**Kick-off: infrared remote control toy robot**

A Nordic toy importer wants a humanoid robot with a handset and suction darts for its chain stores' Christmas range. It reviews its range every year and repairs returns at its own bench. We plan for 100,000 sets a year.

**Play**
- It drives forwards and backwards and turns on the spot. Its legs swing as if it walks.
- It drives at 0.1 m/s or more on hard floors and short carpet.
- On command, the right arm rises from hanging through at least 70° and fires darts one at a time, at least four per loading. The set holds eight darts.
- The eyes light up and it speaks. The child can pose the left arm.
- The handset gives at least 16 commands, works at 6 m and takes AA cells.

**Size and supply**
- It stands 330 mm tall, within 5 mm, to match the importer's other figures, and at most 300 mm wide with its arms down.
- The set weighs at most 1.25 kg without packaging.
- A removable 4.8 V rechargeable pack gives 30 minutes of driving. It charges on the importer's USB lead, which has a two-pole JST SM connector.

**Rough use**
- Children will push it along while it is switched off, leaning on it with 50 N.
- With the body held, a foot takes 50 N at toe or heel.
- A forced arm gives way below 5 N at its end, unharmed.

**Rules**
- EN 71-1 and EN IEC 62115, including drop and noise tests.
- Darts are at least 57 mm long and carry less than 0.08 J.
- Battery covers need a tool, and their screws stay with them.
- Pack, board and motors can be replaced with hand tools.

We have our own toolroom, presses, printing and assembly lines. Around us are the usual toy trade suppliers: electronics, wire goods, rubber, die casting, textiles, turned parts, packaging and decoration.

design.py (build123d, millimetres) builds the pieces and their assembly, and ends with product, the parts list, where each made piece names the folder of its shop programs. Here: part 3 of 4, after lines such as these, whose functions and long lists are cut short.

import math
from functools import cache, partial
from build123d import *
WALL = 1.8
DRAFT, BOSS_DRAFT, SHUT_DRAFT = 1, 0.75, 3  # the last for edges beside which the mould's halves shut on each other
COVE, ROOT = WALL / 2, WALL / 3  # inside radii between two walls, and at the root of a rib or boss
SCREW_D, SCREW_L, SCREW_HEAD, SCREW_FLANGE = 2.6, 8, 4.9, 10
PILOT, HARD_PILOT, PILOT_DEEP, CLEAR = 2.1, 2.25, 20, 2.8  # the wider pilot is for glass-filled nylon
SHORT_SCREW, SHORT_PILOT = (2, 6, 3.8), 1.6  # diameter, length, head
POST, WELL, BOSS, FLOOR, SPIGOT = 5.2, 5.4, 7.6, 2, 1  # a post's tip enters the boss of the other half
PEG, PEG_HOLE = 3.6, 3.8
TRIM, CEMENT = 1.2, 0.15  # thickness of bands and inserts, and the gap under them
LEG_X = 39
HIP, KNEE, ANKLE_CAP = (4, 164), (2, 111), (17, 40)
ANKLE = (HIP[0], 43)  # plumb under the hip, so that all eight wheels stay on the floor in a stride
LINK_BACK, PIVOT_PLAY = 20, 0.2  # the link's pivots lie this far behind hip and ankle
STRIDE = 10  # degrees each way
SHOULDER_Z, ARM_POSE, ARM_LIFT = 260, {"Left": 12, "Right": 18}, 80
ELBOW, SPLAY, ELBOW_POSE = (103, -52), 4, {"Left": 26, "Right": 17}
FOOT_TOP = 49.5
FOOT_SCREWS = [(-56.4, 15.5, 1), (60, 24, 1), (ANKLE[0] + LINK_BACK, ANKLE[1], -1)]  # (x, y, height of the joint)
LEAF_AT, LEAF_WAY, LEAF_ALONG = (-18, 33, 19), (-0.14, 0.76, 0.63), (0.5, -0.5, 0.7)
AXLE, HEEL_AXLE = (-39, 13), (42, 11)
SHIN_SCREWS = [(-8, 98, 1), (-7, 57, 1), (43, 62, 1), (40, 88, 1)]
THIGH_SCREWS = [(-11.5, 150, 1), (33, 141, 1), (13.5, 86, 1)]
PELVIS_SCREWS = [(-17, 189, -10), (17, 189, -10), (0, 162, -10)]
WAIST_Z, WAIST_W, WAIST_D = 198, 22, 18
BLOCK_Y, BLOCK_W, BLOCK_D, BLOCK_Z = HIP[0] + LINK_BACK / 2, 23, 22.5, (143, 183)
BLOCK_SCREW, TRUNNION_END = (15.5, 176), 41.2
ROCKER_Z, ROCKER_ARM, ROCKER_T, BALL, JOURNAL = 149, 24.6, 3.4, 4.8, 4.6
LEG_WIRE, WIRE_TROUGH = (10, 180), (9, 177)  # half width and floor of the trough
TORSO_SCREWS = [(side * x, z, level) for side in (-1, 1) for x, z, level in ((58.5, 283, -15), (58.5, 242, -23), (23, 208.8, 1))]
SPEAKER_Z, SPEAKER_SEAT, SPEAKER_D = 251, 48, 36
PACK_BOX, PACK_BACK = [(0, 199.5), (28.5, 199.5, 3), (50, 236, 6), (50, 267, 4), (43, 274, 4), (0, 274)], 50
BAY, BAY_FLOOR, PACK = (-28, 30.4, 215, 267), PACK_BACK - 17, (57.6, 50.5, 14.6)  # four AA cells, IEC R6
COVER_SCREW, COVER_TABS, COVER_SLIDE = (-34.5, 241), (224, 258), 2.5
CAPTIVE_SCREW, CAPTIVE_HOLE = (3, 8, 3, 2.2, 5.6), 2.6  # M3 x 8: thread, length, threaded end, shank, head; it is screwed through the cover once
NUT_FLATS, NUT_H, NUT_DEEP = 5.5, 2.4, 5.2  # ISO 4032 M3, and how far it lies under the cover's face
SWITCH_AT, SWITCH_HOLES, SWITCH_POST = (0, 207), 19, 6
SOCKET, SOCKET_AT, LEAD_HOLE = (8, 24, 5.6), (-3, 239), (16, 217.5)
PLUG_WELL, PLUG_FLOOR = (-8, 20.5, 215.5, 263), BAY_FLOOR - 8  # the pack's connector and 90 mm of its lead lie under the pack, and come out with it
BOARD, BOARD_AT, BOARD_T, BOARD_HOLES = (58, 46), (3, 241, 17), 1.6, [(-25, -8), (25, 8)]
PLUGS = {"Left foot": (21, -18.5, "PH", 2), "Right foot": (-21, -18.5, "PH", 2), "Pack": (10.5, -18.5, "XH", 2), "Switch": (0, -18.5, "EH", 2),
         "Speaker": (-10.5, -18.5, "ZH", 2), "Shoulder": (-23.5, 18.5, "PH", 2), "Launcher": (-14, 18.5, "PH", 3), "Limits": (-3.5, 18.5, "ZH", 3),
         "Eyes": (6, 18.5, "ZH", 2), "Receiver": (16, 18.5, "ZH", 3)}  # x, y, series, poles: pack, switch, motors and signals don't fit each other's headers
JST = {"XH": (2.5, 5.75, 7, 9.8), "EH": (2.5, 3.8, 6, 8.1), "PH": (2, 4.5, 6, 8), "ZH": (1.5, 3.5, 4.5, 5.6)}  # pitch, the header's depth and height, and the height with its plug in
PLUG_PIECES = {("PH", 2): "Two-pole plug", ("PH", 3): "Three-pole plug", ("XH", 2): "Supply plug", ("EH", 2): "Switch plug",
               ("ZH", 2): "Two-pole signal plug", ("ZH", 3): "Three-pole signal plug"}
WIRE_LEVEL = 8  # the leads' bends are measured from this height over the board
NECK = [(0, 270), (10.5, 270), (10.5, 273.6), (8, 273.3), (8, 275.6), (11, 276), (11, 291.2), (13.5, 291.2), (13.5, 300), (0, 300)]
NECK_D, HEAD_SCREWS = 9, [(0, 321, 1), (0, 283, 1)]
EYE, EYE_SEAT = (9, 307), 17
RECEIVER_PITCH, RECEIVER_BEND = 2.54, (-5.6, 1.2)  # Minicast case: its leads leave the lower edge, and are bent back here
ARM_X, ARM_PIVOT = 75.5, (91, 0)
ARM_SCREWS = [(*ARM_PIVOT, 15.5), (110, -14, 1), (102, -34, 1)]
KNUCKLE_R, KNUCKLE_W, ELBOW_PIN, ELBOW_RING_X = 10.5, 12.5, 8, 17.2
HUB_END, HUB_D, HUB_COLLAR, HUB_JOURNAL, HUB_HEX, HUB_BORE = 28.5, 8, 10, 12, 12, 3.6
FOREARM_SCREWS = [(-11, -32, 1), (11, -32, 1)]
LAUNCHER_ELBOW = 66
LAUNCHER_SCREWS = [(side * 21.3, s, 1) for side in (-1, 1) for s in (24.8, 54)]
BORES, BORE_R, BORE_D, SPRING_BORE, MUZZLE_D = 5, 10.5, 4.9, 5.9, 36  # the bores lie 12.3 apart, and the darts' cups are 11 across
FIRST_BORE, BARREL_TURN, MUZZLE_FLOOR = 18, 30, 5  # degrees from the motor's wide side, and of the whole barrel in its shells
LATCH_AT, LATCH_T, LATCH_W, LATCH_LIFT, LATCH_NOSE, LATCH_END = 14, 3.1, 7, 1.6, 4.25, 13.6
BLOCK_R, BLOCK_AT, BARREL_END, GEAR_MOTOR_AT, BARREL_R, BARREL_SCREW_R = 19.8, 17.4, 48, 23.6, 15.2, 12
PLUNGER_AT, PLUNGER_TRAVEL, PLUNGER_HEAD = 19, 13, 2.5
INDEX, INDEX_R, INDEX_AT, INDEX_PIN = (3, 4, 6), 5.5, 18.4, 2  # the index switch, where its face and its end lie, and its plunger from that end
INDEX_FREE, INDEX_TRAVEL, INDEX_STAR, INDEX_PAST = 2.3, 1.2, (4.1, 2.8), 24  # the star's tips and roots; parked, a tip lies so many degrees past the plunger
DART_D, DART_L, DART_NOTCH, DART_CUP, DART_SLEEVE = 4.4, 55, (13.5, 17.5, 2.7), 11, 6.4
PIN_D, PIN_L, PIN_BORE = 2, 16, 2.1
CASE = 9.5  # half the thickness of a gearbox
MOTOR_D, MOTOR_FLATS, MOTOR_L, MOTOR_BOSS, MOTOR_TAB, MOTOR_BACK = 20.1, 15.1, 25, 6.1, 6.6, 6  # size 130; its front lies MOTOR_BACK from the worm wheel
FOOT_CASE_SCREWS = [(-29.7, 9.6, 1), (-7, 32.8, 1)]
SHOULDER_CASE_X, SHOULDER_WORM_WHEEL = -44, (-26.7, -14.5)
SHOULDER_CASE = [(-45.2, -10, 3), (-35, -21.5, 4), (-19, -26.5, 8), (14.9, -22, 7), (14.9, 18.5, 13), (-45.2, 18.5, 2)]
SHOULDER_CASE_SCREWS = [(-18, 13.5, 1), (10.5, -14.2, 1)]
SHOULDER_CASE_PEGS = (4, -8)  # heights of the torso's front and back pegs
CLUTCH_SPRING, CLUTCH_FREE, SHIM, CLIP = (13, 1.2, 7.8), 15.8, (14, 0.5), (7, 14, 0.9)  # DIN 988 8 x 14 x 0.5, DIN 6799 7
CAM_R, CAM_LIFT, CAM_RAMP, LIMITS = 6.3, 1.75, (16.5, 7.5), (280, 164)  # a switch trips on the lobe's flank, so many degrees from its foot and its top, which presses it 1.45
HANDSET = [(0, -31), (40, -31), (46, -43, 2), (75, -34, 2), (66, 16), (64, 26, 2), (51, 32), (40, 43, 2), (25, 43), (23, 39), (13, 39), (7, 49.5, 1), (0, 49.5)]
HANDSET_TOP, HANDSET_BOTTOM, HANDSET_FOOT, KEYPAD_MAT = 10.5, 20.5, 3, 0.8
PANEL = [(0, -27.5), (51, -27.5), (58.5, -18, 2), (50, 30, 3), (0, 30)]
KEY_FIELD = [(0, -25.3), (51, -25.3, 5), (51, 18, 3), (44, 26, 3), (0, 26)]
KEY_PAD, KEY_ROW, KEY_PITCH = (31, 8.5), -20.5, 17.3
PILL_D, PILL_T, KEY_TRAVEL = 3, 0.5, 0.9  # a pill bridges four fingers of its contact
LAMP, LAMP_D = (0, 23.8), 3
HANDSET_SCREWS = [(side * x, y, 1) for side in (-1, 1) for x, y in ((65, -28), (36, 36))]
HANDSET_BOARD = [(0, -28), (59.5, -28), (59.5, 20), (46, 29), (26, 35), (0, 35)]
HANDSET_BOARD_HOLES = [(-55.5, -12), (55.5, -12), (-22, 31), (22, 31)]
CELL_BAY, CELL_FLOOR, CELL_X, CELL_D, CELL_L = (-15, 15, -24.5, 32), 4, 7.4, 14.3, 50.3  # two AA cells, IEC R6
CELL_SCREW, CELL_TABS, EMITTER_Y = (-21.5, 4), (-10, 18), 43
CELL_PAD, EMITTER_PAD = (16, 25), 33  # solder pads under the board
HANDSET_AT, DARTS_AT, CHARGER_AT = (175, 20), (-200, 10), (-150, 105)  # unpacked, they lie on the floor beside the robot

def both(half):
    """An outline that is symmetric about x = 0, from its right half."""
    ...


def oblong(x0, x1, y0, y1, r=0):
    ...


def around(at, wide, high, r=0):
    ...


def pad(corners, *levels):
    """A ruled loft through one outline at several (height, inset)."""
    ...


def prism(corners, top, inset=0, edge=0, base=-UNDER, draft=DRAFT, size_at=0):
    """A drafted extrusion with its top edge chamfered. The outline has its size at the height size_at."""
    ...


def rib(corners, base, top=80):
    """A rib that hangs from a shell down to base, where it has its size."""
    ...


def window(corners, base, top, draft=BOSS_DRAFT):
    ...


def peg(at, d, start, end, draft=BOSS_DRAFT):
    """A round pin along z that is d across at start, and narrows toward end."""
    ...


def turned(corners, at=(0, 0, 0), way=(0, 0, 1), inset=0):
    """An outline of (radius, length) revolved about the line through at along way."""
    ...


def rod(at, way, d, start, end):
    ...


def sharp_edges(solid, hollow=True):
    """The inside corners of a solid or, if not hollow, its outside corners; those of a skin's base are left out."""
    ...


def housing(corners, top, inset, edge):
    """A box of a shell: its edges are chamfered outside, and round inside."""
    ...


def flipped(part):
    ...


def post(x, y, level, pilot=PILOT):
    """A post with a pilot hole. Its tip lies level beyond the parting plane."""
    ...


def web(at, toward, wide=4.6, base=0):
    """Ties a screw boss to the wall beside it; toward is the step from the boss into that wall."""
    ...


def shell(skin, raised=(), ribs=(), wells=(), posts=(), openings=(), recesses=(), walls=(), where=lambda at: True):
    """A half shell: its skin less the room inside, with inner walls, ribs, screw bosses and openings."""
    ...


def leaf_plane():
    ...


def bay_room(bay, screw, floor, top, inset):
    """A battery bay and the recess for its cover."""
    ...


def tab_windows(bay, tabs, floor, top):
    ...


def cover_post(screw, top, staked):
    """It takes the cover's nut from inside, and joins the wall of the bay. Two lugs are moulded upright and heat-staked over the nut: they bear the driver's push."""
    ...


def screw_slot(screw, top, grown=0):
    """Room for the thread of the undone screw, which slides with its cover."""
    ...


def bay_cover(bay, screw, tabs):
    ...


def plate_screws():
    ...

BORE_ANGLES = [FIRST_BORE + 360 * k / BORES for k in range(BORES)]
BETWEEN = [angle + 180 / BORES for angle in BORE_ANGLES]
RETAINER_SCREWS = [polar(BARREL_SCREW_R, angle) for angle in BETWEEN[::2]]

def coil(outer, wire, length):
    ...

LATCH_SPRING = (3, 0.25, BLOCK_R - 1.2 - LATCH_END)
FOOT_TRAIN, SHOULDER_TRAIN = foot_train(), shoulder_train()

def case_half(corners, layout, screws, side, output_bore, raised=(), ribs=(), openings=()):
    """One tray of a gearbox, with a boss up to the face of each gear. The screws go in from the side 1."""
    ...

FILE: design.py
def shoulder_case_holes():
    front, back = SHOULDER_CASE_PEGS
    return [rod((0, front, 0), (1, 0, 0), PEG_HOLE, SHOULDER_CASE[0][0] - 1, SHOULDER_CASE[0][0] + 3), rod((0, back, 0), (1, 0, 0), PEG_HOLE, SHOULDER_CASE[3][0] - 3, SHOULDER_CASE[3][0] + 1)]


LIMIT, LIMIT_POSTS, LIMIT_POST_D, LIMIT_PLUNGER, LIMIT_FREE, LIMIT_TRAVEL = (13.3, 6.5, 5.3), 8.3, 2.6, 2.5, 7.2, 2.1  # sealed long-stroke microswitch
LIMIT_PLACES = [Rot(0, 0, angle + 90) * Pos(-LIMIT_PLUNGER, -CAM_R - 0.3 - LIMIT_FREE, CASE) for angle in LIMITS]


def limit_holes():
    return [at * peg((side * LIMIT_POSTS / 2, 0), LIMIT_POST_D + 0.1, -WALL - 1, 1, 0) for at in LIMIT_PLACES for side in (-1, 1)]


def make_shoulder_gearbox_lid():
    return case_half(SHOULDER_CASE, SHOULDER_TRAIN, SHOULDER_CASE_SCREWS, 1, HUB_D + 0.2, (), (), [*shoulder_case_holes(), *limit_holes()])


def make_shoulder_gearbox_base():
    return flipped(case_half(SHOULDER_CASE, SHOULDER_TRAIN, SHOULDER_CASE_SCREWS, -1, HUB_COLLAR + 0.2, (), [web(SHOULDER_CASE_SCREWS[0], (0, 4), WELL) - peg(SHOULDER_CASE_SCREWS[0], POST - 1, -1, 90, 0)], shoulder_case_holes()))


# ---------------------------------------------------------------- boards


def main_board_outline():
    return around((0, 0), *BOARD, 2)


def flat_board(corners, holes):
    with BuildPart() as board:
        add(prism(corners, BOARD_T, base=0, draft=0))
        with Locations(*holes):
            Cylinder(CLEAR / 2, 4 * BOARD_T, mode=Mode.SUBTRACT)
    return board.part


def make_main_board():
    return flat_board(main_board_outline(), BOARD_HOLES)


def make_handset_board():
    return flat_board(both(HANDSET_BOARD), HANDSET_BOARD_HOLES)


# ---------------------------------------------------------------- handset


def keys():
    """The middle and the outline of each of the twenty keys."""
    wide, side = [(-11.5, 1), (-6, -3.5), (6, -3.5), (11.5, 1), (9.5, 3.5), (-9.5, 3.5)], [(-4.5, -4.5), (1, -9), (4.5, -6), (4.5, 6), (1, 9), (-4.5, 4.5)]
    found = [((0, 14.5), [(-9.5, -3.7), (9.5, -3.7), (9.5, 0), (6.5, 3.7), (-6.5, 3.7), (-9.5, 0)]), ((0, 4), [(-8.5, 4), (-8.5, -1.5), (0, -5), (8.5, -1.5), (8.5, 4)]),
             ((0, -11.5), [(-9, 3.2), (-9, 0), (-6.5, -3.2), (6.5, -3.2), (9, 0), (9, 3.2)]), *(((k * KEY_PITCH, KEY_ROW), around((0, 0), 14, 5.6, 1)) for k in range(-2, 3))]
    for hand in (-1, 1):
        x, y = hand * KEY_PAD[0], KEY_PAD[1]
        found += [((x, y), around((0, 0), 10.5, 8.5, 1)), ((hand * 26, -12), around((0, 0), 14, 5.6, 1))]
        found += [key for way in (-1, 1) for key in (((x, y + way * 11.7), [(u, way * v) for u, v in wide]), ((x + way * 13.3, y), [(way * u, v) for u, v in side]))]
    return found


def handset_skin(inset, top=True):
    with BuildPart() as skin:
        if top:
            add(prism(both(HANDSET), HANDSET_TOP, inset, 2.4))
            add(prism(both(PANEL), HANDSET_TOP + 3, -inset - 0.15, base=HANDSET_TOP - TRIM - inset, draft=-DRAFT, size_at=HANDSET_TOP - TRIM), mode=Mode.SUBTRACT)
        else:
            add(housing(both(HANDSET), HANDSET_BOTTOM, inset, 2.4))
            add(bay_room(CELL_BAY, CELL_SCREW, CELL_FLOOR, HANDSET_BOTTOM, inset), mode=Mode.SUBTRACT)
            if inset == 0:  # the bay's floor is coved
                fillet(sharp_edges(skin.part).filter_by_position(Axis.Z, CELL_FLOOR - 0.1, CELL_FLOOR + 0.1), ROOT)
    return skin.part


def contact_slots():
    return [(0, CELL_BAY[2] + 0.45), *((side * CELL_X, CELL_BAY[3] - 0.45) for side in (-1, 1))]


def handset_openings(top=True):
    emitter = [rod((0, 0, 0), (0, 1, 0), 5.15, EMITTER_Y + 0.5, 52), prism(oblong(-1.8, 1.8, EMITTER_Y - 3, EMITTER_Y + 0.5), 0.6)]
    if top:
        return [*emitter, prism(both(KEY_FIELD), HANDSET_TOP + 1, draft=BOSS_DRAFT)]
    return [*emitter, *tab_windows(CELL_BAY, CELL_TABS, CELL_FLOOR, HANDSET_BOTTOM), *(window(around(at, 3.3, 1.2), CELL_FLOOR - 3, CELL_FLOOR + 0.5) for at in contact_slots())]


def emitter_ribs():
    return [rib(oblong(-12, 12, EMITTER_Y - 1.45, EMITTER_Y - 0.15), 0), rib(oblong(-12, 12, EMITTER_Y + 1.35, EMITTER_Y + 2.6), 0)]


def make_handset_top():
    frame = prism(both(KEY_FIELD), 30, -1.2, base=BOARD_T + KEYPAD_MAT, draft=-BOSS_DRAFT)  # it holds the keypad's rim on the board
    grips = [prism([(side * (61 + 0.6 * k + u), 8 - 4.6 * k + v) for u, v in ((0, 2), (4.5, -2), (4.5, -4), (0, 0))], HANDSET_TOP + 0.8, base=HANDSET_TOP - 1.2) for side in (-1, 1) for k in range(6)]
    hood = prism(both([(0, 33), (17, 33), (20, 36), (10, 37.5), (5.5, 46), (0, 46)]), HANDSET_TOP + 1.4, base=HANDSET_TOP - 1, edge=1, size_at=HANDSET_TOP)
    return shell(handset_skin, [*grips, hood], [frame, *emitter_ribs(), *(post(x, y, -BOARD_T, SHORT_PILOT) for x, y in HANDSET_BOARD_HOLES)], (), HANDSET_SCREWS, handset_openings())


def make_handset_bottom(staked=True):
    props = [rib(around((side * x, y), 1.2, 12), 0) for side in (-1, 1) for x, y in ((36, 14), (36, -16))]  # they carry the board under the keys
    under_bay = [rib(around((0, y), 12, 1.2), 0, CELL_FLOOR - 1) for y in (-12, 12)]
    feet = [prism(around((side * 47, y), 12, 1.6), HANDSET_BOTTOM + HANDSET_FOOT, base=HANDSET_BOTTOM - 0.5, size_at=HANDSET_BOTTOM) for side in (-1, 1) for y in (-24, 22)]
    return flipped(shell(partial(handset_skin, top=False), feet, [*under_bay, *emitter_ribs(), cover_post(CELL_SCREW, HANDSET_BOTTOM, staked)], HANDSET_SCREWS, (), handset_openings(False), [screw_slot(CELL_SCREW, HANDSET_BOTTOM)], props))


def make_handset_panel():
    with BuildPart() as panel:
        add(prism(both(PANEL), TRIM, base=0))
        add([Pos(*at) * prism(corners, 2, -0.3, draft=0) for at, corners in keys()], mode=Mode.SUBTRACT)
        add(peg(LAMP, LAMP_D + 0.2, -1, 2, 0), mode=Mode.SUBTRACT)
    return panel.part


def key_hollow(corners, grown=0):
    top = HANDSET_TOP - BOARD_T
    return pad(corners, (-0.5, -0.75 - grown), (0.3, -0.7 - grown), (1.6 + grown, 0.2 - grown), (1.9 + grown, 1.1 - grown), (top + grown, 1.25 - grown))


def make_keypad():
    top = HANDSET_TOP - BOARD_T + 1.3
    with BuildPart() as keypad:  # each key stands on a thin web; the rib inside it is vulcanised onto a carbon pill
        add(pad(both(KEY_FIELD), (0, -1.3), (KEYPAD_MAT, -1.25)))
        add([Pos(*at) * pad(corners, (0.5, -1.25), (2.3, 0), (top - 0.4, 0.15), (top, 0.5)) for at, corners in keys()])
        for at, corners in keys():
            upright = max(c[1] for c in corners) > max(c[0] for c in corners)
            add(Pos(*at) * (key_hollow(corners) - rib(around((0, 0), *((30, PILL_D + 0.8) if upright else (PILL_D + 0.8, 30))), KEY_TRAVEL + PILL_T)), mode=Mode.SUBTRACT)
        r = LAMP_D / 2  # a translucent pip leads the status lamp's light through the panel
        add(turned([(0, 0.5), (r + 1.2, 0.5), (r + 1, 2.4), (r + 0.05, 2.6), (r - 0.05, top - 0.9, 0.8), (0, top - 0.9)], (*LAMP, 0)))
        add(lamp_hollow(), mode=Mode.SUBTRACT)
    return keypad.part


def lamp_hollow(grown=0):
    return peg(LAMP, LAMP_D + 0.6 + 2 * grown, -0.5, 1.4 + grown, 3)


def make_handset_cover():
    return flipped(bay_cover(CELL_BAY, CELL_SCREW, CELL_TABS))


# ---------------------------------------------------------------- bought parts, to their catalogue sizes

ON, UNDERNEATH = (Align.CENTER, Align.CENTER, Align.MIN), (Align.CENTER, Align.CENTER, Align.MAX)


def make_screw(d=SCREW_D, length=SCREW_L, head=SCREW_HEAD, flange=0):
    high = 0.82 * d
    with BuildPart() as screw:
        add(turned([(0, -length), (0.1 * d, -length), (d / 2, 0.8 * d - length), (d / 2, 0), (head / 2, 0), (head / 2, 0.47 * d), (head / 2 - 0.3 * d, high), (0, high)]))
        if flange:
            Cylinder(flange / 2, 0.7, align=ON)
        with Locations((0, 0, high)):
            for turn in (0, 90):
                Box(1.1 * d, 0.23 * d, 0.8 * d, rotation=(0, 0, turn), mode=Mode.SUBTRACT)
    return screw.part


def make_cover_screw():
    d, length, thread, shank, head = CAPTIVE_SCREW
    with BuildPart() as screw:
        add(make_screw(d, length, head) & peg((0, 0), head + 1, 0, d, 0))
        add(turned([(0, -length), (d / 2 - 0.3, -length), (d / 2, 0.3 - length), (d / 2, thread - length), (shank / 2, thread - length), (shank / 2, 0), (0, 0)]))
    return screw.part


def make_cover_nut():
    with BuildPart() as nut:
        with BuildSketch():
            RegularPolygon(NUT_FLATS / 2, 6, major_radius=False)
            Circle(CAPTIVE_SCREW[0] / 2, mode=Mode.SUBTRACT)
        extrude(amount=NUT_H)
    return nut.part


def make_gear_pin():
    with BuildPart() as pin:
        Cylinder(PIN_D / 2, PIN_L, align=ON)
        chamfer(pin.edges().filter_by(GeomType.CIRCLE), 0.2)
    return pin.part


def make_thrust_washer():
    return coil(SHIM[0], (SHIM[0] - HUB_D) / 2 - 0.03, SHIM[1])

def make_clutch_clip():
    groove, outside, thick = CLIP
    with BuildPart() as clip:
        with BuildSketch():
            Circle(outside / 2)
            Circle(groove / 2, mode=Mode.SUBTRACT)
            Rectangle(outside, 0.85 * groove, align=(Align.MIN, Align.CENTER), mode=Mode.SUBTRACT)
        extrude(amount=thick)
    return clip.part


def make_friction_ring():
    with BuildPart() as ring:
        Torus(ELBOW_PIN / 2 + 0.75, 0.75)
    return ring.part


def make_motor():
    with BuildPart() as motor:
        for wide, top, length in ((0, 0, MOTOR_L - 5), (1, 5 - MOTOR_L, 5)):  # can and end cap
            with BuildSketch(Plane.XY.offset(top)):
                Circle((MOTOR_D - wide) / 2)
                Rectangle(MOTOR_D + 1, MOTOR_FLATS - wide, mode=Mode.INTERSECT)
            extrude(amount=-length)
        Cylinder(MOTOR_BOSS / 2, 1.6, align=ON)
        Cylinder(PIN_D / 2 + 0.02, 5.2, mode=Mode.SUBTRACT)
        with Locations((0, 0, -MOTOR_L)):
            Cylinder(MOTOR_BOSS / 2, 1.5, align=UNDERNEATH)
        with Locations((-MOTOR_TAB, 0, -MOTOR_L), (MOTOR_TAB, 0, -MOTOR_L)):
            Box(0.4, 2, 3, align=UNDERNEATH)
    return motor.part


def make_motor_shaft():
    with BuildPart() as shaft:
        with Locations((0, 0, -2.5)):
            Cylinder(PIN_D / 2, 11.5, align=ON)
        chamfer(shaft.edges().group_by(Axis.Z)[-1], 0.2)
    return shaft.part


def make_gear_motor():
    with BuildPart() as motor:
        Box(12, 10, 9, align=UNDERNEATH)
        with BuildSketch(Plane.XY.offset(-9)):
            Circle(6)
            Rectangle(13, 10, mode=Mode.INTERSECT)
        extrude(amount=-15)
        Cylinder(2, 0.8, align=ON)
        Cylinder(1.53, 9, mode=Mode.SUBTRACT)
        with Locations((0, 0, -24)):
            Cylinder(2.5, 1, align=UNDERNEATH)
        with Locations((-4, 0, -24), (4, 0, -24)):
            Box(0.4, 1.8, 3, align=UNDERNEATH)
    return motor.part


def make_gear_motor_shaft():
    with BuildPart() as shaft:
        with Locations((0, 0, -4.4)):
            Cylinder(1.5, 14.4, align=ON)
        with Locations((0, 1, 1)):
            Box(3, 3, 10, align=(Align.CENTER, Align.MIN, Align.MIN), mode=Mode.SUBTRACT)
    return shaft.part


def make_limit_switch():
    with BuildPart() as switch:
        with Locations((0, 1.75, 0)):
            Box(*LIMIT, align=ON)
        with Locations((-LIMIT_POSTS / 2, 0), (LIMIT_POSTS / 2, 0)):
            Cylinder(LIMIT_POST_D / 2, 1.5, align=UNDERNEATH)
        add(rod((LIMIT_PLUNGER, 0, LIMIT[2] / 2), (0, 1, 0), 1.8, 2.5 - LIMIT_TRAVEL, 6), mode=Mode.SUBTRACT)
        with Locations(*((x, -3.2, LIMIT[2] / 2) for x in (-5.08, 0, 5.08))):
            Box(0.5, 3.6, 1.2)
    return switch.part


def make_limit_plunger():
    with BuildPart() as plunger:
        add(turned([(0, 2.5), (0.85, 2.5), (0.85, LIMIT_FREE, 0.8), (0, LIMIT_FREE)], (LIMIT_PLUNGER, 0, LIMIT[2] / 2), (0, 1, 0)))
    return plunger.part


def make_index_switch():
    deep = INDEX[1]
    with BuildPart() as switch:  # its face on y = 0
        Box(*INDEX, align=(Align.CENTER, Align.MAX, Align.MIN))
        add(rod((0, 0, INDEX_PIN), (0, 1, 0), 1.5, -INDEX_FREE - INDEX_TRAVEL, 1), mode=Mode.SUBTRACT)
        with Locations((0, -deep, 1.5), (0, -deep, 4.5)):
            Box(0.8, 2.4, 0.3, align=(Align.CENTER, Align.MAX, Align.CENTER))
    return switch.part


def make_index_plunger():
    with BuildPart() as plunger:
        add(turned([(0, -INDEX_FREE), (0.7, -INDEX_FREE), (0.7, INDEX_FREE, 0.65), (0, INDEX_FREE)], (0, 0, INDEX_PIN), (0, 1, 0)))
    return plunger.part


def make_power_switch():
    with BuildPart() as switch:  # its face on z = 0
        Box(6.9, 12.7, 8, align=UNDERNEATH)
        Box(6.9, SWITCH_HOLES + 4.5, 0.5, align=UNDERNEATH)  # mounting ears
        with GridLocations(0, SWITCH_HOLES, 1, 2):
            Cylinder(1.1, 2, mode=Mode.SUBTRACT)
        Box(3.2, 8.2, 2, mode=Mode.SUBTRACT)
        with Locations(*((0, y, -8) for y in (-4.7, 0, 4.7))):
            Box(0.4, 1.2, 3.2, align=UNDERNEATH)
    return switch.part


def make_power_lever():
    with BuildPart() as lever:
        with Locations((0, -2, -0.95)):
            Box(3, 4, 10.95, align=ON)
    return lever.part


def make_speaker():
    r = SPEAKER_D / 2
    with BuildPart() as speaker:
        add(turned([(0, -5.5), (8, -5.5), (8, -3.5), (14.9, -3.5), (15.3, -1.2), (r, -1.2), (r, 0), (r - 2.4, 0), (r - 2.4, -0.7), (13, -0.7), (5.8, -2.2), (0, -1.2)]))
        with Locations((-1.6, -11.3, -3.5), (1.6, -11.3, -3.5)):
            Cylinder(1.2, 0.8, align=UNDERNEATH)  # solder pads
    return speaker.part


def make_led(d=3, high=5.2):
    with BuildPart() as led:
        add(turned([(0, 0), (d / 2 + 0.4, 0), (d / 2 + 0.4, 1), (d / 2, 1), (d / 2, high, d / 2 - 0.1), (0, high)]))
        with Locations((-1.25, 0), (1.25, 0)):
            Box(0.5, 0.5, 4, align=UNDERNEATH)
    return led.part


def make_receiver():
    with BuildPart() as receiver:
        Box(5, 6.95, 2.8, align=ON)
        add(turned([(0, 2), (2, 2), (2, 4.8, 1.9), (0, 4.8)]))
        y, z = RECEIVER_BEND
        for k in (-1, 0, 1):
            add(prism([(1.9 * k - 0.25, -3.4), (1.9 * k + 0.25, -3.4), (RECEIVER_PITCH * k + 0.25, y + 1), (RECEIVER_PITCH * k + 0.25, y), (RECEIVER_PITCH * k - 0.25, y), (RECEIVER_PITCH * k - 0.25, y + 1)]
                      if k else oblong(-0.25, 0.25, y, -3.4), z + 0.2, base=z - 0.2, draft=0))
            with Locations((RECEIVER_PITCH * k, y, z + 0.2)):
                Box(0.5, 0.4, 6, align=UNDERNEATH)
    return receiver.part


def make_battery_pack():
    wide, high, thick = PACK
    with BuildPart() as pack:  # four cells in a shrink sleeve
        with BuildSketch(Plane.XZ):
            SlotOverall(wide, thick)
        extrude(amount=high / 2, both=True)
        fillet(pack.edges().group_by(Axis.Y)[0] + pack.edges().group_by(Axis.Y)[-1], 0.8)
    return pack.part


def make_pack_connector():
    with BuildPart() as pair:
        Box(*SOCKET, align=ON)
        with Locations((0, 3, SOCKET[2])):
            Box(3, 10, 1.8, align=ON)  # latch and key
    return pair.part


def make_cable_tie():
    with BuildPart() as strap:  # drawn tight round two wires
        with BuildSketch():
            SlotOverall(4.2, 3.1)
            SlotOverall(2.2, SUPPLY_D, mode=Mode.SUBTRACT)
        extrude(amount=1.25, both=True)
        with Locations((0, -2.9)):
            Box(5, 3.6, 4.7)
    return strap.part


def make_charger():
    with BuildPart() as plug:  # USB-A; the charging circuit lies in its grip
        with BuildSketch():
            RectangleRounded(18, 36, 2)
        extrude(amount=9)
        chamfer(plug.edges().group_by(Axis.Z)[-1], 0.8)
        with Locations((0, 24, 4.5)):
            Box(12, 12, 4.5)
        with Locations((0, 26, 5.4)):
            Box(11.4, 9, 1.95, mode=Mode.SUBTRACT)
    return plug.part


def make_charger_socket():
    wide, long, high = SOCKET
    with BuildPart() as housing:  # JST SM, for the pack's plug
        Box(wide, long * 2 / 3, high, align=ON)
        with Locations((0, -long / 3, high / 2)):
            Box(wide - 1.6, long / 2, high - 1.6, mode=Mode.SUBTRACT)
    return housing.part


def make_plug(series, poles):
    pitch, deep, header, high = JST[series]
    with BuildPart() as pair:  # the header with its plug in
        Box((poles + 1) * pitch, deep, header, align=ON)
        Box((poles + 0.5) * pitch, deep - 1.3, high, align=ON)
        with Locations((0, deep / 2 - 0.35, 0)):
            Box(1.4, 0.7, high, align=ON)  # key
    return pair.part


def make_carbon_pill():
    with BuildPart() as pill:
        Cylinder(PILL_D / 2, PILL_T, align=ON)
    return pill.part


def make_cell():
    with BuildPart() as cell:
        add(turned([(0, 0), (6.75, 0), (CELL_D / 2, 0.5), (CELL_D / 2, 48.6), (6.75, 49.1), (2.55, 49.1), (2.55, CELL_L), (0, CELL_L)]))
    return cell.part


def make_cell_contact(*poles):
    """A plate against the bay's end, with a dimple (1) or a conical spring (-1) for each cell, and a tab through the floor.
    The spring is 8 long when free, and is drawn 0.3 into its cell."""
    room = CELL_BAY[3] - CELL_BAY[2] - CELL_L
    with BuildPart() as contact:
        Box(len(poles) * 2 * CELL_X - 1.5, 13.4, 0.4, align=ON)
        with Locations((0, -8.2, 0.2)):
            Box(3, 3.2, 0.4)
        for k, pole in enumerate(poles):
            x = CELL_X * (2 * k + 1 - len(poles))
            add(turned([(0, 0.2), (2.5, 0.2), (1.8, 1.1), (0, 1.1)] if pole > 0 else [(3.4, 0.2), (4, 0.2), (2.4, room - 0.8), (1.8, room - 0.8)], (x, 0, 0)))
    return contact.part


# ---------------------------------------------------------------- where the pieces lie

SIDES = {"Left": 1, "Right": -1}
SAME, FLIP, OVER, UPRIGHT = Location(), Rot(0, 180, 0), Rot(180, 0, 0), Rot(-90, 0, 0)
FRONT = Plane.XZ.location
PELVIS_AT = Pos(0, HIP[0], 0) * FRONT
LEG = {name: Pos(side * LEG_X, 0, 0) * Plane.YZ.location for name, side in SIDES.items()}
OUTWARD = {"Left": SAME, "Right": FLIP}
ARM = {name: Pos(0, 0, SHOULDER_Z) * Rot(-ARM_POSE[name], 0, 0) * FRONT for name in SIDES}
FOREARMS = {name: ARM[name] * Pos(side * ELBOW[0], ELBOW[1]) * Rot(0, 0, side * SPLAY) * Rot(-ELBOW_POSE[name], 0, 0) for name, side in SIDES.items()}
LAUNCHER = FOREARMS["Right"] * Pos(0, -LAUNCHER_ELBOW)
BARREL = LAUNCHER * UPRIGHT * Rot(0, 0, BARREL_TURN)
INDEX_SWITCH = BARREL * Pos(0, -INDEX_R, INDEX_AT)
BORE_PLACES = [BARREL * Rot(0, 0, angle) for angle in BORE_ANGLES]
RELEASE = BARREL * Rot(0, 0, BETWEEN[0])  # the cam rests between two latches
BLOCK_HALVES = [Pos(0, BLOCK_Y, 0) * Rot(0, 0, turn) * Plane.YZ.location for turn in (0, 180)]
ROCKER = Pos(0, HIP[0], ROCKER_Z)
LEAF_A = leaf_plane()
LEAF_B = Plane((*LEAF_AT[:2], -LEAF_AT[2]), x_dir=(-LEAF_A.x_dir.X, -LEAF_A.x_dir.Y, LEAF_A.x_dir.Z), z_dir=(*LEAF_WAY[:2], -LEAF_WAY[2]))
SHOULDER_BOX = Pos(SHOULDER_CASE_X, 0, SHOULDER_Z) * Plane.YZ.location
OUTPUT = SHOULDER_BOX * SHOULDER_TRAIN["gears"][-1]
GEARBOXES = [(LEG["Left"], FOOT_TRAIN), (LEG["Right"], FOOT_TRAIN), (SHOULDER_BOX, SHOULDER_TRAIN)]
MAIN_BOARD = FRONT * Pos(BOARD_AT[0], BOARD_AT[1], -BOARD_AT[2])
POWER_SWITCH = FRONT * Pos(*SWITCH_AT, SWITCH_POST + WALL - PACK_BACK) * FLIP * Rot(0, 0, 90)
PACK_AT = FRONT * Pos((BAY[0] + BAY[1]) / 2, (BAY[2] + BAY[3]) / 2, -BAY_FLOOR - PACK[2] / 2 - 0.05)
EYES = [FRONT * Pos(side * EYE[0], EYE[1], EYE_SEAT - 1) for side in (1, -1)]
RECEIVER = FRONT * Pos(0, EYE[1], EYE_SEAT + 4)
REMOTE = Pos(*HANDSET_AT, HANDSET_BOTTOM + HANDSET_FOOT) * Rot(0, 0, 90)
COVER_SCREWS = [FRONT * Pos(*COVER_SCREW, -PACK_BACK) * OVER, REMOTE * Pos(*CELL_SCREW, -HANDSET_BOTTOM) * OVER]
SHORT_SCREWS = [*(REMOTE * Pos(x, y) * OVER for x, y in HANDSET_BOARD_HOLES), *(POWER_SWITCH * Pos(0, side * SWITCH_HOLES / 2, -0.5) * OVER for side in (-1, 1))]
CHARGER, CHARGER_SOCKET = Pos(*CHARGER_AT), Pos(*CHARGER_AT) * Pos(30, 0) * Rot(0, 0, 180)
CELL_Z = -CELL_FLOOR - CELL_D / 2 - 0.05
CELL_ENDS = [Plane((x, CELL_BAY[k], CELL_Z), x_dir=(way, 0, 0), z_dir=(0, way, 0)).location for x, k, way in ((0, 2, 1), (CELL_X, 3, -1), (-CELL_X, 3, -1))]
DART_TILT = math.degrees(math.asin((DART_CUP - DART_D + 0.6) / 2 / (DART_L + 5.4 - 2)))
DARTS = [Pos(*DARTS_AT) * Rot(0, 0, 14 - 8 * k) * Pos(34, 0, DART_D / 2 - 0.3 - 2 * math.sin(math.radians(DART_TILT))) * Rot(0, -DART_TILT, 0) * Pos(DART_L, 0) for k in range(8)]


def in_wells(at, wells, side):
    return [at * Pos(x, y, side * (level + FLOOR)) * (SAME if side > 0 else OVER) for x, y, level in wells]


SCREW_PLACES = {
    "torso": in_wells(FRONT, TORSO_SCREWS, -1),
    "chest plate": [FRONT * Pos(x, z, level - FLOOR) * OVER for x, z, level in plate_screws()],
    "main board": [MAIN_BOARD * Pos(x, y, BOARD_T) for x, y in BOARD_HOLES],
    "head": in_wells(FRONT, HEAD_SCREWS, -1),
    "pelvis": in_wells(PELVIS_AT, PELVIS_SCREWS, -1),
    "hip block": [in_wells(at, [(*BLOCK_SCREW, 1)], 1)[0] for at in BLOCK_HALVES],
    "shoulder gearbox": in_wells(SHOULDER_BOX, SHOULDER_CASE_SCREWS, 1),
    **{f"{name} {part}": in_wells(LEG[name], wells, -side) for name, side in SIDES.items() for part, wells in (("thigh", THIGH_SCREWS), ("shin", SHIN_SCREWS), ("foot", FOOT_SCREWS))},
    **{f"{name} gearbox": in_wells(LEG[name], FOOT_CASE_SCREWS, 1) for name in SIDES},
    **{f"{name} upper arm": in_wells(ARM[name], [(side * x, y, level) for x, y, level in ARM_SCREWS], 1) for name, side in SIDES.items()},
    "forearm": in_wells(FOREARMS["Left"], FOREARM_SCREWS, -1),
    "launcher": in_wells(LAUNCHER, LAUNCHER_SCREWS, -1),
    "retainer": [BARREL * Pos(*at, BARREL_END + WALL) for at in RETAINER_SCREWS],
    "handset": in_wells(REMOTE, HANDSET_SCREWS, -1),
}


# ---------------------------------------------------------------- pieces, bodies and joints

WHITE, BLACK, BLUE, NATURAL, STEEL = "white plastic", "black plastic", "#173f9e plastic", "#efece0 plastic", "nickel"
HALVES = [f"{name} {part} {half}" for name in SIDES for part in ("thigh", "shin", "foot") for half in ("outer", "inner")]
MADE = {  # by material and finish
    ("ABS", WHITE): ["Torso back", "Torso front", "Chest plate", "Battery cover", "Head front", "Pelvis front", "Pelvis back", *HALVES, "Hip cover", "Leg link", "Shoulder dome",
                     "Forearm front", "Forearm back", "Launcher top", "Launcher bottom", "Handset top", "Handset bottom", "Handset cover"],
    ("ABS", BLACK): ["Lower belly band", "Collar", "Head back", "Ear cap", "Knee cap", "Ankle band A", "Ankle band B", "Fist front", "Fist back", "Launcher band",
                     *(f"{name} upper arm {half}" for name in SIDES for half in ("front", "back")), "Shoulder gearbox base", "Shoulder gearbox lid"],
    ("ABS", BLUE): ["Upper belly band", "Waist plate", "Toe insert A", "Toe insert B", "Nose insert", "Long insert", "Rear insert", "Handset panel"],
    ("ABS", NATURAL): ["Muzzle", "Barrel block", "Retainer"],
    ("PC", "#24262e plastic"): ["Visor"],  # smoked: the eyes' light and the handset's infrared pass through it
    ("acetal (POM)", NATURAL): ["Rocker", "Worm", "Reduction gear", "Final gear", "Axle gear", "Output gear", "Switch cam", "Shoulder hub", "Detent spring", "Latch", "Plunger"],
    ("acetal (POM)", BLACK): ["Wheel", "Heel wheel", "Foot gearbox base", "Foot gearbox lid"],
    ("PA6-GF30", WHITE): ["Hip block half"],
    ("PA6", NATURAL): ["Worm wheel", "Clutch dog", "Star wheel", "Release cam"],
    ("TPE", "black rubber"): ["Tyre"],
    ("TPE", "#d8231f plastic"): ["Dart cup"],
    ("PP", WHITE): ["Dart shaft"],
    ("silicone", WHITE): ["Keypad"],
    ("cold-heading steel C10C", STEEL): ["Axle", "Heel axle"],
    ("spring steel", "steel"): ["Clutch spring", "Latch spring", "Dart spring"],
    ("FR4", "green"): ["Main board", "Handset board"],
}
MOTOR, GEAR_MOTOR = "small brushed DC motor 130, 6 V, 12500 rpm, knurled shaft 2", "DC motor with spur gearbox 12 x 10, 6 V, 60 rpm, D shaft 3"
SLIDE_SWITCH, MICROSWITCH = "panel slide switch SPDT, 12.7 x 6.9, ears with holes 19 apart, 4 mm travel, lever 10, 3 A", "sealed snap-action limit switch 13.3 x 6.5 x 5.3, pin plunger, trips at 0.8, travel 2.1, 1 A"
DETECTOR = "miniature detector switch 6 x 4 x 3, pin plunger, normally open, trips at 0.2, travel 1.2, 0.1 A"
BOUGHT = {  # what it is sold as, material, finish, grams
    "Battery pack": ("NiMH battery pack 4 x AA, 4.8 V, 700 mAh, with resettable fuse", "steel", "#2f8f4a plastic", 84),
    "Pack connector": ("wire connector JST SM, 2 poles, 3 A, mated pair", "PA6", BLACK, 0.8),
    "Cable tie": ("cable tie 2.5 wide", "PA6", NATURAL, 0.1),
    "Charger": ("USB charging lead for 4.8 V NiMH packs, 250 mA, with timer: its USB plug", "ABS", BLACK, 9),
    "Charger socket": ("wire connector JST SM, 2 poles, on the charging lead", "PA6", BLACK, 0.5),
    "Two-pole plug": ("board connector JST PH, 2 poles, 2 A, header with plug", "PA6", NATURAL, 0.25),
    "Three-pole plug": ("board connector JST PH, 3 poles, 2 A, header with plug", "PA6", NATURAL, 0.35),
    "Supply plug": ("board connector JST XH, 2 poles, 3 A, header with plug", "PA6", NATURAL, 0.45),
    "Switch plug": ("board connector JST EH, 2 poles, 3 A, header with plug", "PA6", NATURAL, 0.3),
    "Two-pole signal plug": ("board connector JST ZH, 2 poles, 1 A, header with plug", "PA6", NATURAL, 0.12),
    "Three-pole signal plug": ("board connector JST ZH, 3 poles, 1 A, header with plug", "PA6", NATURAL, 0.16),
    "Power switch": (SLIDE_SWITCH, "steel", STEEL, 1.6), "Power switch lever": (SLIDE_SWITCH, "PA6", BLACK, 0.1),
    "Limit switch": (MICROSWITCH, "PA6", BLACK, 0.7), "Limit switch plunger": (MICROSWITCH, "PA6", "red plastic", 0.01),
    "Index switch": (DETECTOR, "PA6", BLACK, 0.15), "Index switch plunger": (DETECTOR, "PA6", "white plastic", 0.01),
    "Motor": (MOTOR, "steel", STEEL, 16.6), "Motor shaft": (MOTOR, "steel", "steel", 0.27),
    "Gear motor": (GEAR_MOTOR, "steel", "brass", 8.5), "Gear motor shaft": (GEAR_MOTOR, "steel", "steel", 0.8),
    "Speaker": ("Mylar speaker, 36 across, 8 ohm, 0.5 W", "steel", BLACK, 7),
    "Infrared receiver": ("infrared receiver module TSOP38238, 38 kHz, 3.3 V", "PC", BLACK, 0.2),
    "Infrared emitter": ("infrared LED, 5 across, 940 nm, 20 mA, 0.03 W", "PC", "clear", 0.3),
    "Bridge contact": ("AA battery contact, double, spring and dimple", "spring steel", STEEL, 1.3),
    "Plus contact": ("AA battery contact, dimple, with solder tab", "spring steel", STEEL, 0.6),
    "Minus contact": ("AA battery contact, spring, with solder tab", "spring steel", STEEL, 0.7),
    "Carbon pill": ("conductive carbon pill for keypads, 3 x 0.5, under 100 ohm", "silicone", "black rubber", 0.005),
    "Hip screw": ("flanged tapping screw 2.6 x 8, flange 10", "steel", STEEL, 0.85),
    "Cover screw": ("captive pan head screw M3 x 8, waisted shank", "steel", STEEL, 0.65),
    "Thrust washer": ("shim ring 8 x 14 x 0.5, DIN 988", "steel", "steel", 0.4),
}
STANDARD = {"Screw": "TAPPING 2.6x8", "Short screw": "TAPPING 2x6", "Gear pin": "ISO2338 2x16", "Clutch clip": "DIN6799 7", "Cover nut": "ISO4032 M3", "Friction ring": "ORING 8x1.5", "Eye LED": "LED 3", "Cell": "CELL AA"}


def piece_list():
    pieces = {name: {"folder": name.lower().replace(" ", "_"), "material": material, "finish": finish} for (material, finish), names in MADE.items() for name in names}
    pieces |= {name: dict(zip(("bought", "material", "finish", "grams"), entry)) for name, entry in BOUGHT.items()}
    pieces |= {name: {"bought": size} for name, size in STANDARD.items()}
    pieces["Hip screw"]["threads"] = [{"male": True, "d": SCREW_D, "pitch": -1.17, "from": [0, 0, 0], "to": [0, 0, -SCREW_L]}]
    d, length, thread, _, _ = CAPTIVE_SCREW
    pieces["Cover screw"]["threads"] = [{"male": True, "d": d, "pitch": 0.5, "from": [0, 0, thread - length], "to": [0, 0, -length]}]
    for name in ("Detent spring", "Bridge contact", "Minus contact"):
        pieces[name]["flexible"] = True
    for name in ("Torso back", "Handset bottom"):  # their lugs are heat-staked over the cover's nut
        pieces[name]["set"] = True
    return pieces


def one(*names):
    return [f"{name}-1" for name in names]


def copies(name, *numbers):
    return [f"{name}-{n}" for n in numbers]


def screws(*groups):
    owners = [group for group, places in SCREW_PLACES.items() for _ in places]
    return [f"Screw-{k + 1}" for k, owner in enumerate(owners) if owner in groups]


def spot(frame, *point):
    return [round(v, 3) for v in (frame * Pos(*point)).position]


def way(frame, *vector):
    return [round(v, 5) for v in (frame * Pos(*vector)).position - frame.position]


def hinge(name, on, frame, axis=(0, 0, 1), **more):
    return {"name": name, "type": "hinge", "on": on, "moves": name, "at": spot(frame, 0, 0, 0), "axis": way(frame, *axis), **more}


def slide(name, on, frame, axis, travel, **more):
    return hinge(name, on, frame, axis, range=[0, travel], **more) | {"type": "slide"}


LEGS = {name.lower(): (name, n, 2 * n - 1, 2 * n) for n, name in enumerate(SIDES, 1)}  # and the numbers of its copies
DRIVES = {  # what carries it, the driven joint, the copy on that, and the gears between it and the worm wheel
    "left foot": ("left ankle", "left wheels", "Axle gear-1", ["Final gear-1"]),
    "right foot": ("right ankle", "right wheels", "Axle gear-2", ["Final gear-2"]),
    "shoulder": ("torso", "right shoulder", "Output gear-1", ["Reduction gear-1", "Reduction gear-2", "Final gear-3"]),
}
GEAR_PINS = [(1, 2), (3, 4), (5, 6, 7, 8)]
ELBOW_RANGE, LEFT_SHOULDER_RANGE = {"Left": [-2, 26], "Right": [-18, 26]}, [-115, 221]
EVERY_BORE = range(1, BORES + 1)
LAUNCHER_WORKS = one("Barrel block", "Muzzle", "Retainer", "Gear motor", "Index switch")
CLUTCH = one("Output gear", "Clutch dog", "Clutch spring", "Thrust washer")
PILLS = copies("Carbon pill", *range(1, len(keys()) + 1))
INSERT_COPIES = one("Nose insert", "Long insert", "Rear insert")
EVERY_DART = range(1, len(DARTS) + 1)


def mechanism():
    """Bodies, joints, and what ties the joints together. A body has the name of the joint that moves it."""
    bodies, joints, stops, loops, couples, followers, springs = {"torso": one("Torso back")}, [], [], [], [], [], []

    def moving(joint, parts):
        joints.append(joint)
        bodies[joint["name"]] = parts

    def stopped(joint, first, last):
        stops.extend({"joint": joint["name"], "at": end, "between": pair} for end, pair in zip(joint["range"], (first, last)))

    moving(hinge("rocker", "torso", ROCKER), one("Rocker"))
    for side, (name, n, a, b) in LEGS.items():
        leg, swing = LEG[name], {"range": [-STRIDE, STRIDE], "holds_by": "load"}  # the feet's drives swing the legs, and their worms hold them
        moving(hip := hinge(f"{side} hip", "torso", leg * Pos(*HIP), **swing), [*one(*(f"{name} {part} {half}" for part in ("thigh", "shin") for half in ("outer", "inner"))),
               f"Hip cover-{n}", *copies("Knee cap", a, b), f"Ankle band A-{n}", f"Ankle band B-{n}", *screws(f"{name} thigh", f"{name} shin")])
        stopped(hip, *[[f"{name} thigh inner-1", f"Hip block half-{n}"]] * 2)
        moving(hinge(f"{side} link", "torso", leg * Pos(HIP[0] + LINK_BACK, HIP[1])), [f"Leg link-{n}"])
        moving(hinge(f"{side} ankle", f"{side} hip", leg * Pos(*ANKLE)), [*one(f"{name} foot outer", f"{name} foot inner"), *copies("Gear pin", *GEAR_PINS[n - 1]), *screws(f"{name} foot", f"{name} gearbox"),
               *(f"{part}-{n}" for part in ("Toe insert A", "Toe insert B", "Foot gearbox base", "Foot gearbox lid", "Motor"))])
        moving(hinge(f"{side} wheels", f"{side} ankle", leg * Pos(*AXLE)), [f"Axle-{n}", f"Axle gear-{n}", *copies("Wheel", a, b), *copies("Tyre", a, b)])
        moving(hinge(f"{side} heel", f"{side} ankle", leg * Pos(*HEEL_AXLE)), [f"Heel axle-{n}", *copies("Heel wheel", a, b)])
        loops.append({"between": [f"{side} link", f"{side} ankle"], "at": spot(leg, ANKLE[0] + LINK_BACK, ANKLE[1], 0), "axis": [1, 0, 0]})
        drift = Vector(SIDES[name] * (HIP[1] - ROCKER_Z) / ROCKER_ARM, 0, 1).normalized()  # the ball moves down and inward in an upright slot of the thigh
        loops.append({"type": "slot", "between": [f"{side} hip", "rocker"], "at": spot(ROCKER, SIDES[name] * ROCKER_ARM, 0, 0), "axis": [1, 0, 0], "along": way(SAME, *drift)})

    upper_arm = lambda name, n: [*one(f"{name} upper arm front", f"{name} upper arm back"), f"Shoulder hub-{n}", f"Shoulder dome-{n}", *copies("Friction ring", 2 * n - 1, 2 * n), *screws(f"{name} upper arm")]
    moving(hinge("right shoulder", "torso", SHOULDER_BOX, (0, 0, -1), range=[-ARM_POSE["Right"], ARM_LIFT - ARM_POSE["Right"]]),
           [*upper_arm("Right", 2), *CLUTCH, *one("Clutch clip", "Switch cam")])  # the output gear stays behind when the clutch slips
    moving(shoulder := hinge("left shoulder", "torso", ARM["Left"], (-1, 0, 0), range=LEFT_SHOULDER_RANGE, holds_by=one("Detent spring", "Star wheel")), [*upper_arm("Left", 1), "Star wheel-1"])
    stopped(shoulder, *[one("Shoulder dome", "Torso front")] * 2)
    moving(elbow := hinge("left elbow", "left shoulder", FOREARMS["Left"], (1, 0, 0), range=ELBOW_RANGE["Left"], holds_by=one("Friction ring", "Forearm front")),
           [*one("Forearm front", "Forearm back", "Fist front", "Fist back"), *screws("forearm")])
    stopped(elbow, one("Forearm front", "Left upper arm front"), one("Forearm back", "Left upper arm back"))
    moving(elbow := hinge("right elbow", "right shoulder", FOREARMS["Right"], (1, 0, 0), range=ELBOW_RANGE["Right"], holds_by=["Friction ring-3", "Launcher top-1"]),
           [*one("Launcher top", "Launcher bottom"), *LAUNCHER_WORKS, *INSERT_COPIES, *copies("Launcher band", 1, 2), *copies("Latch spring", *EVERY_BORE), *copies("Dart spring", *EVERY_BORE), *screws("launcher", "retainer")])
    stopped(elbow, one("Launcher top", "Right upper arm front"), one("Launcher bottom", "Right upper arm back"))

    for n, ((drive, (on, output, last, gears)), (box, layout)) in enumerate(zip(DRIVES.items(), GEARBOXES), 1):
        turn = -1 if drive == "shoulder" else 1  # the shoulder lifts about -x
        moving(hinge(f"{drive} motor", on, box * layout["motor"]), [f"Worm-{n}", f"Motor shaft-{n}"])
        stages = [(f"{drive} worm wheel", f"Worm wheel-{n}"), *((f"{drive} gear {k}", gear) for k, gear in enumerate(gears, 1))]
        for (name, gear), at in zip(stages, layout["gears"]):
            moving(hinge(name, on, box * at, (0, 0, turn)), [gear])
        chain, ratios = [(f"{drive} motor", f"Worm-{n}"), *stages, (output, last)], [turn * layout["ratios"][0], *layout["ratios"][1:]]
        couples += [{"follows": a[0], "drive": b[0], "ratio": ratio, "between": [a[1], b[1]]} for a, b, ratio in zip(chain, chain[1:], ratios)][::-1]

    for n, at in enumerate(LIMIT_PLACES, 1):
        moving(slide(f"limit {n}", "torso", SHOULDER_BOX * at * Pos(LIMIT_PLUNGER, LIMIT_FREE, LIMIT[2] / 2), (0, -1, 0), LIMIT_TRAVEL), [f"Limit switch plunger-{n}"])
        followers.append({"joint": f"limit {n}", "between": [f"Limit switch plunger-{n}", "Switch cam-1"], "toward": -1})
    moving(slide("power", "torso", POWER_SWITCH * Pos(0, -2), (0, 1, 0), 4, holds_by=one("Power switch lever", "Power switch")), one("Power switch lever"))

    moving(hinge("release", "right elbow", RELEASE), one("Release cam", "Gear motor shaft"))
    moving(slide("index", "right elbow", INDEX_SWITCH * Pos(0, INDEX_FREE, INDEX_PIN), (0, -1, 0), INDEX_TRAVEL), one("Index switch plunger"))
    followers.append({"joint": "index", "between": one("Index switch plunger", "Release cam"), "toward": -1})
    for n, at in zip(EVERY_BORE, BORE_PLACES):
        middle = LATCH_AT + 0.1 + LATCH_T / 2
        moving(latch := slide(f"latch {n}", "right elbow", at * Pos(LATCH_END, 0, middle), (1, 0, 0), LATCH_LIFT), [f"Latch-{n}"])
        stopped(latch, *[[f"Latch-{n}", "Barrel block-1"]] * 2)
        followers.append({"joint": f"latch {n}", "between": [f"Latch-{n}", "Release cam-1"], "toward": -1})
        springs.append({"copy": f"Latch spring-{n}", "from": [f"latch {n}", spot(at, LATCH_END, 0, middle)], "to": ["right elbow", spot(at, LATCH_END + LATCH_SPRING[2], 0, middle)]})
        moving(plunger := slide(f"plunger {n}", "right elbow", at * Pos(BORE_R, 0, PLUNGER_AT), (0, 0, 1), PLUNGER_TRAVEL), [f"Plunger-{n}"])
        stopped(plunger, [f"Plunger-{n}", "Barrel block-1"], [f"Plunger-{n}", "Retainer-1"])
        springs.append({"copy": f"Dart spring-{n}", "from": [f"plunger {n}", spot(at, BORE_R, 0, PLUNGER_AT + PLUNGER_HEAD)], "to": ["right elbow", spot(at, BORE_R, 0, BARREL_END)]})
    return {"bodies": bodies, "joints": joints, "stops": stops, "loops": loops, "couples": couples, "followers": followers, "springs": springs}


def joins():
    cemented = {"Torso front-1": one("Upper belly band", "Lower belly band", "Waist plate", "Speaker"),
                "Head front-1": ["Visor-1", *copies("Ear cap", 1, 2)], "Visor-1": [*copies("Eye LED", 1, 2), "Infrared receiver-1"], "Fist back-1": ["Fist front-1"],
                "Launcher top-1": [*INSERT_COPIES, "Launcher band-1"], "Launcher bottom-1": ["Launcher band-2"], "Barrel block-1": ["Muzzle-1"],
                "Shoulder gearbox lid-1": copies("Limit switch", 1, 2), "Handset top-1": ["Handset panel-1"],
                "Handset bottom-1": one("Bridge contact", "Plus contact", "Minus contact")}  # the contacts are held by their tabs, twisted under the bay's floor
    pressed = {f"Motor shaft-{n}": [f"Worm-{n}"] for n in (1, 2, 3)}
    staked = {"Cover nut-1": ["Torso back-1"], "Cover nut-2": ["Handset bottom-1"]}
    for name, n, a, b in LEGS.values():
        for half, letter, cap in zip(("outer", "inner")[::SIDES[name]], "AB", (a, b)):
            cemented[f"{name} foot {half}-1"] = [f"Toe insert {letter}-{n}"]
            cemented[f"{name} shin {half}-1"] = [f"Ankle band {letter}-{n}"]
            cemented[f"{name} thigh {half}-1"] = [f"Knee cap-{cap}"]
        cemented[f"{name} upper arm front-1"] = [f"Shoulder dome-{n}"]
        pressed |= {f"Axle-{n}": [f"Axle gear-{n}", *copies("Wheel", a, b)], f"Heel axle-{n}": copies("Heel wheel", a, b), **{f"Wheel-{k}": [f"Tyre-{k}"] for k in (a, b)}}
    snapped = {"Shoulder hub-2": ["Clutch clip-1"], **{f"{name} thigh outer-1": [f"Hip cover-{n}"] for name, n, _, _ in LEGS.values()}}
    moulded = {**{f"Dart shaft-{n}": [f"Dart cup-{n}"] for n in EVERY_DART}, **{pill: ["Keypad-1"] for pill in PILLS}}
    soldered = {"Main board-1": PLUG_COPIES}  # the headers are soldered, and their plugs pull out
    kinds = {"glue": cemented, "press": pressed, "stake": staked, "snap": snapped, "solder": soldered, "overmould": moulded}
    return [[part, base, kind] for kind, bases in kinds.items() for base, parts in bases.items() for part in parts]


PLUG_COPIES = [f"{name}-{k + 1}" for kind, name in PLUG_PIECES.items() for k in range([plug[2:] for plug in PLUGS.values()].count(kind))]


# ---------------------------------------------------------------- wiring, all of it

WIRE_D, SUPPLY_D, WIRE_BEND = 0.9, 1.1, 3.3  # 28 AWG, and 24 AWG from the pack; stranded
COLOURS = ("red rubber", "black rubber", "yellow rubber")


def lead(colour, *runs, d=WIRE_D):
    """One wire. Each run is a body and the corners that lie on it; the corners are rounded."""
    bodies = [run[0] for run in runs for _ in run[1:]]
    points = [Vector(*point) for run in runs for point in run[1:]]
    ways = [(b - a).normalized() for a, b in zip(points, points[1:])]
    through = [(bodies[0], points[0], ways[0])]
    for body_name, point, before, after in zip(bodies[1:], points[1:], ways, ways[1:]):
        back = WIRE_BEND * math.tan(math.radians(before.get_angle(after)) / 2)
        through += [(body_name, point - before * back, before), (body_name, point + after * back, after)] if back > 0.3 else [(body_name, point, (before + after).normalized())]
    through.append((bodies[-1], points[-1], ways[-1]))
    return {"d": d, "finish": COLOURS[colour], "through": [[name, [round(v, 2) for v in point], [round(v, 3) for v in heading]] for name, point, heading in through]}


def from_plug(name, pole, reach):
    """A pole of a plug on the main board, and the corner in front of it that lies reach beyond WIRE_LEVEL."""
    x, y, series, poles = PLUGS[name]
    pitch, _, _, high = JST[series]
    return [spot(MAIN_BOARD, x + pitch * (pole - (poles - 1) / 2), y, BOARD_T + out) for out in (high, WIRE_LEVEL + reach)]


def leg_wire(name, k):
    """Through the waist, along the hip block's trough, and down the leg in front of the link."""
    side, hand, apart = SIDES[name], name.lower(), k - 0.5
    (hole_y, hole_z), x = LEG_WIRE, side * LEG_X + apart
    tab = spot(LEG[name] * FOOT_TRAIN["motor"], 2 * apart * MOTOR_TAB, 0, -MOTOR_L - 3)
    slack = [(side * 4, 5 + apart, WAIST_Z + 6), (side * 3, 4 + apart, WAIST_Z - 8), (side * 3, hole_y + 6 + apart, hole_z + 5), (side * 9, hole_y + 6 + apart, hole_z)]
    return lead(k, ("torso", *from_plug(f"{name} foot", k, 4), *slack, (side * 15, hole_y + apart, hole_z), (side * (BLOCK_W - 3), hole_y + apart, hole_z)),
                (f"{hand} hip", (side * 31, hole_y + apart, hole_z), (x, -8, HIP[1] + 8), (x, -3, HIP[1] - 16), (x, 3, KNEE[1]), (x, 3, 70), (x, 11, FOOT_TOP + 9)),
                (f"{hand} ankle", (x, 12, ANKLE[1] - 5), (x, 14, tab[2]), tab))


def launcher_wires():
    """Three through the hollow hub, down the upper arm and out of its knuckle: supply, motor and index. A fourth takes the supply on to the index switch."""
    tabs = [spot(BARREL, x, 0, GEAR_MOTOR_AT + 27) for x in (-4, 4)]
    to_switch = lambda out, z: [spot(BARREL, 0, -INDEX_R - INDEX[1] - out, at) for at in (BARREL_END + 3.5, INDEX_AT + z)]
    ends = [tabs[:1], tabs[1:], [spot(BARREL, 0, -1, BARREL_END + 6.5), *to_switch(1.2, 4.5)]]
    wires = [lead(0, ("right elbow", tabs[0], *to_switch(2.6, 1.5)))]
    for k, end in enumerate(ends):
        apart = k - 1
        wires.append(lead(k, ("torso", *from_plug("Launcher", k, 7.4 + apart), (3 - HUB_END, apart, SHOULDER_Z)),
                          ("right shoulder", *(spot(ARM["Right"], -x, y, apart) for x, y in ((ARM_X - 10, 0), (84, 0), (84, -7.5), (94, -17), (95, -40))), spot(FOREARMS["Right"], apart, 0, 0)),
                          ("right elbow", *end)))
    return wires

def wiring():
    wires = [*(leg_wire(name, k) for name in SIDES for k in (0, 1)), *launcher_wires()]
    fixed = lambda colour, *points, d=WIRE_D: wires.append(lead(colour, ("torso", *points), d=d))
    (socket_x, socket_z), (hole_x, hole_z) = SOCKET_AT, LEAD_HOLE
    for k, sign in enumerate((-1, 1)):
        apart = sign * SUPPLY_D / 2
        x, y, top, low = socket_x + apart, PLUG_FLOOR + 4, PLUG_WELL[3] - 3, PLUG_WELL[2] + 3
        fixed(k, (x, BAY_FLOOR, top), (x, y, top), (x, y, socket_z + SOCKET[1] / 2), d=SUPPLY_D)
        pole, corner = from_plug("Pack", k, 7.5)
        loop = [(hole_x + apart, y, top + apart), (hole_x - 9 - apart, y, top + apart), (hole_x - 9 - apart, y, low + apart), (x, y, low + apart)]
        fixed(k, pole, corner, (hole_x + apart, corner[1], hole_z - 2.5), (hole_x + apart, BOARD_AT[2], hole_z - 0.8), (hole_x + apart, PLUG_FLOOR - 5, hole_z), (hole_x + apart, y, hole_z), *loop,
              (x, y, socket_z - SOCKET[1] / 2), d=SUPPLY_D)
        fixed(k, *(spot(CHARGER, u, v, 2.8) for u, v in ((apart, -18), (apart, apart - 45), (30 - apart, apart - 45), (30 - apart, -SOCKET[1] / 3))), d=SUPPLY_D)
        pin = spot(POWER_SWITCH, 0, 4.7 * k, -11.2)
        fixed(0, *from_plug("Switch", k, 8), (sign, -0.6, pin[2]), (sign, 14, pin[2]), (pin[0], pin[1] - 5, pin[2]), pin, d=SUPPLY_D)
        fixed(k, *from_plug("Speaker", k, 20), (sign * 1.6, -30, SPEAKER_Z - 11.3), (sign * 1.6, 4.3 - SPEAKER_SEAT, SPEAKER_Z - 11.3))
        tab = spot(SHOULDER_BOX * SHOULDER_TRAIN["motor"], sign * MOTOR_TAB, 0, -MOTOR_L - 2.8)
        fixed(k, *from_plug("Shoulder", k, 12), (-27, tab[1], tab[2] - 10), (-32, tab[1], tab[2]), (tab[0] + 1, tab[1], tab[2]))
        eyes = [spot(at, sign * 1.25, 0, -4) for at in EYES]
        fixed(k, *from_plug("Eyes", k, 6.4 + k), (4, 1 - k, NECK[0][1] - 3), (5, 1 - k, NECK[0][1] + 8), (5, 1 - k, EYE[1] - 9), (eyes[0][0], -5, EYE[1]), eyes[0])
        fixed(k, eyes[0], (eyes[0][0], -7 + k, EYE[1] + 3), (eyes[1][0], -7 + k, EYE[1] + 3), eyes[1])
        fixed(k, *(spot(REMOTE, *point) for point in ((-sign * (CELL_X + 1.5), CELL_BAY[3] - 0.2, -1.7), (-sign * 14, CELL_BAY[3] - 0.2, -1.5), (-sign * CELL_PAD[0], CELL_PAD[1], -WIRE_D / 2))))
        fixed(k, *(spot(REMOTE, sign * 1.25, y, z) for y, z in ((EMITTER_Y - 4, 0), (36, -0.6), (EMITTER_PAD, -WIRE_D / 2))))
    common = [spot(SHOULDER_BOX * at, -5.08, -4.6, LIMIT[2] / 2 + 0.6) for at in LIMIT_PLACES]
    first, second = (spot(SHOULDER_BOX * at, 0, -4.6, LIMIT[2] / 2 + 0.6) for at in LIMIT_PLACES)
    for k, (x, y, z) in enumerate((first, common[0], second)):
        fixed(k, *from_plug("Limits", k, 12 + k), (x + 10, y, z), (x, y, z))
        leg = spot(RECEIVER, RECEIVER_PITCH * (1 - k), RECEIVER_BEND[0], RECEIVER_BEND[1] - 5.8)  # seen on its lens, the leads are output, ground and supply from the left
        fixed(k, *from_plug("Receiver", k, 10 + k), (-3, -2.6 - k, NECK[0][1] - 5), (-5, -2.6 - k, NECK[0][1] + 6), (-5, -2.6 - k, EYE[1] - 14), (leg[0], -9, leg[2]), leg)
    fixed(1, common[0], *((x + 6, y, z) for x, y, z in common), common[1])
    return wires


# ---------------------------------------------------------------- order of assembly

UP, DOWN = (0, 0, 1), (0, 0, -1)


def put(parts, frame=None, side=UP, travel=40):
    """A step: the parts come from that side of the frame. Without a frame they are laid down first."""
    parts = [parts] if isinstance(parts, str) else parts
    return {"put": parts, **({"from": way(frame, *side), "travel": travel} if frame else {})}


def group(name, *steps):
    return {"group": name, "steps": list(steps)}


def gearbox_steps(n, drive, output):
    """Fills the base of a gearbox. output: the steps that put in its last gear."""
    box, layout = GEARBOXES[n - 1]
    return [group(f"{drive} motor", put([f"Motor-{n}", f"Motor shaft-{n}"]), put(f"Worm-{n}", box * layout["motor"], UP, 12)),
            *output, put(copies("Gear pin", *GEAR_PINS[n - 1]), box), put(f"@{drive} motor", box), put(f"Worm wheel-{n}", box),
            *(put(gear, box) for gear in reversed(DRIVES[drive][3]))]
